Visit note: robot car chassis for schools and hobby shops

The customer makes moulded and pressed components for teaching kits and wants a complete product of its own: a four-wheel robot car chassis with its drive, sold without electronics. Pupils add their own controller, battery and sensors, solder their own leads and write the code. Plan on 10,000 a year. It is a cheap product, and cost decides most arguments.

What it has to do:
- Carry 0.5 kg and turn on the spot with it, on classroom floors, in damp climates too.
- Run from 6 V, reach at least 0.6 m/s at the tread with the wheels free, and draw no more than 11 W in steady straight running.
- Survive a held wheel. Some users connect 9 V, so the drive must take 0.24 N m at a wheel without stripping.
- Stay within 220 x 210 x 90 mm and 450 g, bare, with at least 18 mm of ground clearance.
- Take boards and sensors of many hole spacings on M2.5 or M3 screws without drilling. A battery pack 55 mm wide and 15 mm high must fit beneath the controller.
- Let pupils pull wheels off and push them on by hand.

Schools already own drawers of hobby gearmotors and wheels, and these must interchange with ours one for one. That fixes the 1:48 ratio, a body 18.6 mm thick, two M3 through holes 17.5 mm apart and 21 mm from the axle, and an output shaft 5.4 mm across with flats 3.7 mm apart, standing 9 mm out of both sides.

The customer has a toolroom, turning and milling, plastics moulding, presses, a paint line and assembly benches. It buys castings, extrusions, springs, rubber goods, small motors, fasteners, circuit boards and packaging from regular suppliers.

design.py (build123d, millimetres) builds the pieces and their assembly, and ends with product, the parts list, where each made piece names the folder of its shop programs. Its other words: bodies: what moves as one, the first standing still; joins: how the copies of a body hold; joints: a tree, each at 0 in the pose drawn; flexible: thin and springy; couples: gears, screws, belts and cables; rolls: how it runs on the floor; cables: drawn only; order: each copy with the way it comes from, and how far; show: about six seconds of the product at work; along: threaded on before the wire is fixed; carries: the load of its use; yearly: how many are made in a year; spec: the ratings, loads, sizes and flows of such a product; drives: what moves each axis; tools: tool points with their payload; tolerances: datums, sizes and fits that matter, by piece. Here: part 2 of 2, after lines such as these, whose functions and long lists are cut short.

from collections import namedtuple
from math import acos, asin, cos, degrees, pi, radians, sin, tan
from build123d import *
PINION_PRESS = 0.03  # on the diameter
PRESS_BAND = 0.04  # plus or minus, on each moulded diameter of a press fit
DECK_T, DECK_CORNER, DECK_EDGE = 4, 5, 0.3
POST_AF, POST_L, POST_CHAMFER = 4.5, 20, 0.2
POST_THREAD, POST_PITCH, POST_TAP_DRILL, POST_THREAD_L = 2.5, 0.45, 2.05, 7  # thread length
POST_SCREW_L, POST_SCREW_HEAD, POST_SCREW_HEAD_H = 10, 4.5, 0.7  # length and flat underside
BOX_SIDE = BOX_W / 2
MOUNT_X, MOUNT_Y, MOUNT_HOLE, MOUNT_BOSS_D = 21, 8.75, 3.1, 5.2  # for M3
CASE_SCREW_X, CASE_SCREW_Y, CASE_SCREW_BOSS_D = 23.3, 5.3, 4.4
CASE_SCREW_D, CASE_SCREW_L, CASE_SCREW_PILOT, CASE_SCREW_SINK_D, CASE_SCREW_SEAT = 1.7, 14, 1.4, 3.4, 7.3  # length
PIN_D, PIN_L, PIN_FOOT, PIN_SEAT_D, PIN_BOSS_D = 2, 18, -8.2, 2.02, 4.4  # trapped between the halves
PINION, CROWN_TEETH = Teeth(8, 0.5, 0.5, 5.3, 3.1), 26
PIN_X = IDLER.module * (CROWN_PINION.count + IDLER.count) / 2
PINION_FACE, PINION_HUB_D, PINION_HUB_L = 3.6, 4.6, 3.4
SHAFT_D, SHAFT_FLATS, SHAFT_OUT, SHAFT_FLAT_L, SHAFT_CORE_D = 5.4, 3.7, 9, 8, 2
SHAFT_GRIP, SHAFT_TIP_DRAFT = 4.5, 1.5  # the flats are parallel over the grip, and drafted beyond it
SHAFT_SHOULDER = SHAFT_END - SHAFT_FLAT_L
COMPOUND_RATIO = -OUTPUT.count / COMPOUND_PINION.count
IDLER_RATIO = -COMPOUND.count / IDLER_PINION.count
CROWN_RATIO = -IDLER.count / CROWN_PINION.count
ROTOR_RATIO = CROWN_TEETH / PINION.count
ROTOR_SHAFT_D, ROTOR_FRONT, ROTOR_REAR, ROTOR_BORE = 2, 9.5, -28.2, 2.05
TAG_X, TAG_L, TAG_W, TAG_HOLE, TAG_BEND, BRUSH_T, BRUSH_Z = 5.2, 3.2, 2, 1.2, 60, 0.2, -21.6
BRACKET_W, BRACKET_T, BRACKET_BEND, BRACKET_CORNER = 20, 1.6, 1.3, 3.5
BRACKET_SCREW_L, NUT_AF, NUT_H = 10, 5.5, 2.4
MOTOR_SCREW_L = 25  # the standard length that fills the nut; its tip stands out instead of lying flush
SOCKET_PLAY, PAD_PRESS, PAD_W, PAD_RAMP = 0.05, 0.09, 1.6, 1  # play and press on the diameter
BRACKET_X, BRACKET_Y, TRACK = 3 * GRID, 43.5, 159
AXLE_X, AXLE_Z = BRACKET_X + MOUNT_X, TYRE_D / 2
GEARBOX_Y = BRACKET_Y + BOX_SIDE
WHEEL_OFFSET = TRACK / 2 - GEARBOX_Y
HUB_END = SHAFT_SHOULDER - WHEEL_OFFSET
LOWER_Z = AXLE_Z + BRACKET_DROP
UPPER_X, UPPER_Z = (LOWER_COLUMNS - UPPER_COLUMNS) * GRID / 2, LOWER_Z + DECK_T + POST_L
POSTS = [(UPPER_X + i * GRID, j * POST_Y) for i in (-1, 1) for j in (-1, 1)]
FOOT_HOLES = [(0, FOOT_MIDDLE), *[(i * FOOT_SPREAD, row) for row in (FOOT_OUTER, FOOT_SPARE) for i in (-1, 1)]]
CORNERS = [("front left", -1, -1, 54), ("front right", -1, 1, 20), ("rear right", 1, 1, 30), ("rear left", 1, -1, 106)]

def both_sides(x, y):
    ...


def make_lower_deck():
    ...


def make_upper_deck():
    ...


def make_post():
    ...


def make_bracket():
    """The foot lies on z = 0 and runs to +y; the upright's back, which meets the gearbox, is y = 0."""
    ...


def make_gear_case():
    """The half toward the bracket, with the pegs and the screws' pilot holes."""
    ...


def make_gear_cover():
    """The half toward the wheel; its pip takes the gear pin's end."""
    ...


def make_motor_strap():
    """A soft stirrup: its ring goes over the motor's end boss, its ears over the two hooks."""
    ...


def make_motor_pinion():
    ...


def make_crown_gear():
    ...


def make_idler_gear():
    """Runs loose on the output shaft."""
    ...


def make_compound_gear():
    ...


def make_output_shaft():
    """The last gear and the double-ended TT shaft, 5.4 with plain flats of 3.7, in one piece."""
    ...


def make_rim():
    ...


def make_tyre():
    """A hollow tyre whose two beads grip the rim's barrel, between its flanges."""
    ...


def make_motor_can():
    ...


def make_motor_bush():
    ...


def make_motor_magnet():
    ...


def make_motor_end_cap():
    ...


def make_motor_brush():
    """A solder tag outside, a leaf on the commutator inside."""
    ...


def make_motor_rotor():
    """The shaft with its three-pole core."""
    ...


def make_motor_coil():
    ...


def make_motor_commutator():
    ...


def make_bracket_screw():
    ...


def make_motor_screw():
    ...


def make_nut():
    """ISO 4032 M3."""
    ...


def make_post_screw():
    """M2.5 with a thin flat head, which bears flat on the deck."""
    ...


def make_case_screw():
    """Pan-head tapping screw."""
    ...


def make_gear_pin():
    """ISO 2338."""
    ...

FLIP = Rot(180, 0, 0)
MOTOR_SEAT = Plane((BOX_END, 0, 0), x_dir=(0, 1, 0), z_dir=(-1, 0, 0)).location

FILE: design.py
class Corner:
    """The places of one corner's pieces. The gears stand as the wheel's angle has turned them."""

    def __init__(self, name, end, side, angle):
        self.name, self.end, self.side = name, end, side
        self.box = Plane((end * AXLE_X, side * GEARBOX_Y, AXLE_Z), x_dir=(-end, 0, 0), z_dir=(0, side, 0)).location
        self.bracket = Plane((end * BRACKET_X, side * BRACKET_Y, LOWER_Z), x_dir=(side, 0, 0), z_dir=(0, 0, -1)).location
        self.output = self.box * Rot(0, 0, angle)
        self.wheel = self.output * Pos(0, 0, WHEEL_OFFSET)
        self.compound = self.box * Pos(PIN_X, 0, 0) * Rot(0, 0, angle := angle * COMPOUND_RATIO)
        self.idler = self.box * Rot(0, 0, angle := angle * IDLER_RATIO)
        self.crown = self.box * Pos(PIN_X, 0, 0) * Rot(0, 0, angle := angle * CROWN_RATIO)
        self.motor = self.box * MOTOR_SEAT
        self.rotor = self.motor * Rot(0, 0, 180 / PINION.count - angle * ROTOR_RATIO)


corners = [Corner(*corner) for corner in CORNERS]

if __name__ == "__main__":
    post, post_screw, bracket, bracket_screw, motor_screw, nut = make_post(), make_post_screw(), make_bracket(), make_bracket_screw(), make_motor_screw(), make_nut()
    case, cover, case_screw, pin, strap = make_gear_case(), make_gear_cover(), make_case_screw(), make_gear_pin(), make_motor_strap()
    pinion, crown, idler, compound, output = make_motor_pinion(), make_crown_gear(), make_idler_gear(), make_compound_gear(), make_output_shaft()
    can, bush, magnet, end_cap, brush = make_motor_can(), make_motor_bush(), make_motor_magnet(), make_motor_end_cap(), make_motor_brush()
    rotor, coil, commutator, rim, tyre = make_motor_rotor(), make_motor_coil(), make_motor_commutator(), make_rim(), make_tyre()
    assembly = Compound(children=[
        Pos(0, 0, LOWER_Z + DECK_T) * FLIP * make_lower_deck(),  # Lower deck-1
        Pos(UPPER_X, 0, UPPER_Z) * make_upper_deck(),  # Upper deck-1
        *[Pos(x, y, LOWER_Z + DECK_T) * post for x, y in POSTS],  # Post
        *[Pos(x, y, LOWER_Z) * FLIP * post_screw for x, y in POSTS],  # Post screw
        *[Pos(x, y, UPPER_Z + DECK_T) * post_screw for x, y in POSTS],  # Post screw
        *[c.bracket * bracket for c in corners],  # Bracket
        *[c.bracket * Pos(x, y, -DECK_T) * FLIP * bracket_screw for c in corners for x, y in FOOT_HOLES[:3]],  # Bracket screw
        *[c.bracket * Pos(x, y, BRACKET_T) * nut for c in corners for x, y in FOOT_HOLES[:3]],  # Bracket nut
        *[c.box * Pos(x, y, BOX_SIDE) * motor_screw for c in corners for x, y in both_sides(MOUNT_X, MOUNT_Y)],  # Motor screw
        *[c.box * Pos(x, y, -BOX_SIDE - BRACKET_T) * FLIP * nut for c in corners for x, y in both_sides(MOUNT_X, MOUNT_Y)],  # Motor nut
        *[c.box * case for c in corners],  # Gear case
        *[c.box * cover for c in corners],  # Gear cover
        *[c.box * Pos(x, y, CASE_SCREW_SEAT) * case_screw for c in corners for x, y in both_sides(CASE_SCREW_X, CASE_SCREW_Y)],  # Case screw
        *[c.box * Pos(PIN_X, 0, PIN_FOOT) * pin for c in corners],  # Gear pin
        *[c.rotor * Pos(0, 0, ROTOR_FRONT) * pinion for c in corners],  # Motor pinion
        *[c.crown * crown for c in corners],  # Crown gear
        *[c.idler * idler for c in corners],  # Idler gear
        *[c.compound * compound for c in corners],  # Compound gear
        *[c.output * output for c in corners],  # Output shaft
        *[c.motor * can for c in corners],  # Motor can
        *[c.motor * bush for c in corners],  # Motor bush
        *[c.motor * Rot(0, 0, turn) * magnet for c in corners for turn in (0, 180)],  # Motor magnet
        *[c.motor * end_cap for c in corners],  # Motor end cap
        *[c.motor * Pos(0, 0, BRUSH_Z) * Rot(0, turn, 0) * brush for c in corners for turn in (0, 180)],  # Motor brush
        *[c.rotor * rotor for c in corners],  # Motor rotor
        *[c.rotor * Rot(0, 0, turn) * coil for c in corners for turn in (0, 120, 240)],  # Motor coil
        *[c.rotor * commutator for c in corners],  # Motor commutator
        *[c.box * strap for c in corners],  # Motor strap
        *[c.wheel * rim for c in corners],  # Rim
        *[c.wheel * tyre for c in corners],  # Tyre
    ])


# ---------------------------------------------------------------- the product

def copies(piece, corner, each=1):
    """The copies of a piece at corner 1 to 4."""
    return [f"{piece}-{(corner - 1) * each + k + 1}" for k in range(each)]


def stator_of(n):
    return [f"Motor can-{n}", f"Motor bush-{n}", *copies("Motor magnet", n, 2), f"Motor end cap-{n}", *copies("Motor brush", n, 2)]


def rotor_of(n):
    return [f"Motor rotor-{n}", *copies("Motor coil", n, 3), f"Motor commutator-{n}"]


bodies, joins, joints, couples, drives, drive_steps, wheel_steps = {"frame": ["Lower deck-1"]}, [], [], [], [], [], []
for n, c in enumerate(corners, 1):
    wheel, compound_gear, idler_gear, crown_gear, motor = (f"{c.name} {what}" for what in ("wheel", "compound gear", "idler gear", "crown gear", "rotor"))
    outward, inward, motor_side, gear_side = [0, c.side, 0], [0, -c.side, 0], [-c.end, 0, 0], [c.end, 0, 0]
    bodies |= {wheel: [f"Output shaft-{n}", f"Rim-{n}", f"Tyre-{n}"], compound_gear: [f"Compound gear-{n}"], idler_gear: [f"Idler gear-{n}"],
               crown_gear: [f"Crown gear-{n}"], motor: [*rotor_of(n), f"Motor pinion-{n}"]}
    joins += [[f"Motor pinion-{n}", f"Motor rotor-{n}", "press"],
              [f"Rim-{n}", f"Output shaft-{n}", "press"],  # pushed on by hand: the flats drive it and the socket's pads keep it on
              [f"Tyre-{n}", f"Rim-{n}", "clamp"],  # no screw or jaw: the rubber beads are smaller than the barrel, and grip it by their stretch
              *[[f"Motor strap-{n}", f"{half}-{n}", "snap"] for half in ("Gear case", "Gear cover")]]  # stretched over the hooks
    for name, place, axis in ((wheel, c.output, [0, -1, 0]), (compound_gear, c.compound, [0, -1, 0]), (idler_gear, c.idler, [0, -1, 0]),
                              (crown_gear, c.crown, [0, -1, 0]), (motor, c.rotor, [c.end * c.side, 0, 0])):
        joints.append({"name": name, "type": "hinge", "on": "frame", "moves": name, "at": list(place.position), "axis": axis})
    couples += [{"follows": compound_gear, "drive": wheel, "ratio": COMPOUND_RATIO, "between": [f"Compound gear-{n}", f"Output shaft-{n}"]},
                {"follows": idler_gear, "drive": compound_gear, "ratio": IDLER_RATIO, "between": [f"Idler gear-{n}", f"Compound gear-{n}"]},
                {"follows": crown_gear, "drive": idler_gear, "ratio": CROWN_RATIO, "between": [f"Crown gear-{n}", f"Idler gear-{n}"]},
                {"follows": motor, "drive": crown_gear, "ratio": ROTOR_RATIO, "between": [f"Motor pinion-{n}", f"Crown gear-{n}"]}]
    # At 6 V a wheel runs free at 190 rpm, its top speed. For good it gives 0.04 N m, at 140 rpm and 0.44 A, with 1 W lost in the winding.
    drives.append({"joint": wheel, "by": [f"Motor can-{n}", f"Motor rotor-{n}"], "rated": 0.04, "peak": 0.15, "speed": 1140, "brake": False})
    drive_steps += [
        {"group": f"{c.name} motor", "steps": [
            {"put": stator_of(n) + rotor_of(n)},  # bought as one unit
            {"put": [f"Motor pinion-{n}"], "from": gear_side, "travel": 10}]},
        {"group": f"{c.name} drive", "steps": [
            {"put": [f"Gear case-{n}"]},
            # The gears and bores are greased before the cover goes on
            *[{"put": [piece], "from": outward, "travel": 35} for piece in (f"Gear pin-{n}", f"Crown gear-{n}", f"@{c.name} motor", f"Idler gear-{n}",
                                                                            f"Compound gear-{n}", f"Output shaft-{n}", f"Gear cover-{n}")],
            {"put": copies("Case screw", n, 2), "from": outward, "travel": 20},
            {"put": [f"Motor strap-{n}"], "from": motor_side, "travel": 30},
            {"put": [f"Bracket-{n}"], "from": inward, "travel": 20},
            {"put": copies("Motor screw", n, 2), "from": outward, "travel": 30},
            {"put": copies("Motor nut", n, 2), "from": inward, "travel": 25}]},
        {"put": [f"@{c.name} drive"], "from": [0, 0, -1], "travel": 30},
        {"put": copies("Bracket screw", n, 3), "from": [0, 0, 1], "travel": 15},
        {"put": copies("Bracket nut", n, 3), "from": [0, 0, -1], "travel": 30}]
    wheel_steps += [
        {"group": f"{c.name} wheel", "steps": [{"put": [f"Rim-{n}"]}, {"put": [f"Tyre-{n}"], "from": outward, "travel": 30}]},
        {"put": [f"@{c.name} wheel"], "from": outward, "travel": 20}]

MOTOR = "brushed DC motor, size 130, knurled shaft, 6 V 0.16 A 9100 rpm, stall 1.2 A 5.7 mNm"
BLACK, YELLOW, WHITE = "#26262a plastic", "#ffdc32 plastic", "#f4f2ea plastic"

product = {
    "name": "Four-wheel robot car chassis",
    "yearly": 10000,
    "pieces": {
        "Lower deck": {"folder": "lower_deck", "material": "ABS", "finish": BLACK},
        "Upper deck": {"folder": "upper_deck", "material": "ABS", "finish": BLACK},
        "Post": {"folder": "post", "material": "brass C360", "finish": "brass", "threads": [
            {"male": False, "d": POST_THREAD, "pitch": POST_PITCH, "from": [0, 0, z], "to": [0, 0, z + POST_THREAD_L]} for z in (0, POST_L - POST_THREAD_L)]},
        "Bracket": {"folder": "bracket", "material": "mild steel S235", "finish": "black paint"},
        "Gear case": {"folder": "gear_case", "material": "ABS", "finish": YELLOW},
        "Gear cover": {"folder": "gear_cover", "material": "ABS", "finish": YELLOW},
        "Motor pinion": {"folder": "motor_pinion", "material": "acetal (POM)", "finish": WHITE},
        "Crown gear": {"folder": "crown_gear", "material": "PA6", "finish": WHITE},
        "Idler gear": {"folder": "idler_gear", "material": "acetal (POM)", "finish": WHITE},
        "Compound gear": {"folder": "compound_gear", "material": "PA6", "finish": WHITE},
        "Output shaft": {"folder": "output_shaft", "material": "acetal (POM)", "finish": WHITE},
        "Motor strap": {"folder": "motor_strap", "material": "TPU", "finish": "#e2e4e8 plastic", "flexible": True},  # milky and translucent
        "Rim": {"folder": "rim", "material": "ABS", "finish": "#ffc01e plastic"},
        "Tyre": {"folder": "tyre", "material": "rubber NR", "finish": "black rubber"},
        "Motor can": {"bought": MOTOR, "material": "steel", "finish": "zinc steel", "grams": 5.2},
        "Motor bush": {"bought": MOTOR, "material": "bronze", "finish": "bronze", "grams": 0.2},
        "Motor magnet": {"bought": MOTOR, "material": "ferrite", "finish": "#3c3c40 plastic", "grams": 1.8},
        "Motor end cap": {"bought": MOTOR, "material": "PA6", "finish": "black plastic", "grams": 0.9},
        "Motor brush": {"bought": MOTOR, "material": "phosphor bronze", "finish": "copper", "grams": 0.05},
        "Motor rotor": {"bought": MOTOR, "material": "steel", "finish": "steel", "grams": 4.9},
        "Motor coil": {"bought": MOTOR, "material": "copper", "finish": "copper", "grams": 0.6},
        "Motor commutator": {"bought": MOTOR, "material": "copper", "finish": "copper", "grams": 0.2},
        "Gear pin": {"bought": f"ISO2338 {PIN_D}x{PIN_L}"},
        "Case screw": {"bought": f"TAPPING {CASE_SCREW_D}x{CASE_SCREW_L}"},
        # The M3 and M2.5 screws are ordered with a nylon locking patch
        "Bracket screw": {"bought": f"ISO4762 M3x{BRACKET_SCREW_L}", "finish": "blackened steel"},
        "Motor screw": {"bought": f"ISO4762 M3x{MOTOR_SCREW_L}", "finish": "blackened steel"},
        "Bracket nut": {"bought": "ISO4032 M3", "finish": "blackened steel"},
        "Motor nut": {"bought": "ISO4032 M3", "finish": "blackened steel"},
        "Post screw": {"bought": f"thin-head cross-recess screw M{POST_THREAD}x{POST_SCREW_L}, head {POST_SCREW_HEAD} x {POST_SCREW_HEAD_H}", "material": "steel", "finish": "blackened steel", "grams": 0.4,
                       "threads": [{"male": True, "d": POST_THREAD, "pitch": POST_PITCH, "from": [0, 0, 0], "to": [0, 0, -POST_SCREW_L]}]},
    },
    "bodies": bodies,
    "joins": joins,
    "joints": joints,
    "couples": couples,
    "drives": drives,
    "rolls": {"along": [-1, 0, 0], "wheels": [[f"{c.name} wheel", f"Tyre-{n}"] for n, c in enumerate(corners, 1)]},
    "tools": [{"on": "Lower deck-1", "at": [0, 0, LOWER_Z + DECK_T], "payload_kg": 0.5}],
    "carries": [{"on": ["Lower deck-1"], "newtons": 5}],
    # Electrics. The kit has no battery, driver, switch or sensors, and its motors stand without leads: it ends at their solder tags.
    # One rail, the user's, with its own switch: 6 V, 0.64 A unloaded, 1.8 A at rated torque, 4.8 A with all four motors stalled (7.2 A at 9 V, the most).
    # A fuse for the whole rail doesn't notice one blocked wheel: each motor wants a resettable fuse that holds 0.5 A and trips at 1 A in the user's lead.
    # Left motors, channel A of the user's H-bridge, 2.4 A peak: Motor brush-1 and -7 to A+, -2 and -8 to A-.
    # Right motors, channel B, 2.4 A peak, wired the other way round: Motor brush-4 and -6 to B+, -3 and -5 to B-.
    # There are no brakes or encoders.
    "cables": [],
    "order": [
        {"put": ["Lower deck-1"]},
        *drive_steps,
        {"put": copies("Post", 1, 4), "from": [0, 0, 1], "travel": 10},
        {"put": copies("Post screw", 1, 4), "from": [0, 0, -1], "travel": 35},
        {"put": ["Upper deck-1"], "from": [0, 0, 1], "travel": 10},
        {"put": copies("Post screw", 2, 4), "from": [0, 0, 1], "travel": 15},
        *wheel_steps],
    "show": [{"move": {"roll": 300}, "seconds": 2}, {"move": {"roll": -120}, "seconds": 2.8}, {"move": {"roll": 0}, "seconds": 1.2}],
    # The press fits are gauged: the socket across its pads, the shaft's wheel end across its round sides, and the pinion's bore.
    "tolerances": {piece: {"features": [{"at": [0, 0, z], "d": diameter, "size": [-PRESS_BAND, PRESS_BAND]}]} for piece, diameter, z in (
        ("Rim", SHAFT_D - PAD_PRESS, HUB_END + SHAFT_GRIP / 2),
        ("Output shaft", SHAFT_D, SHAFT_SHOULDER + SHAFT_GRIP / 2),
        ("Motor pinion", ROTOR_SHAFT_D - PINION_PRESS, -PINION_FACE))},
    "spec": {"size": [195, 185, 78], "grams": 385, "volts": 6, "watts": 11, "loads": [{"joint": "front left wheel", "newton_metres": 0.24}]},
}
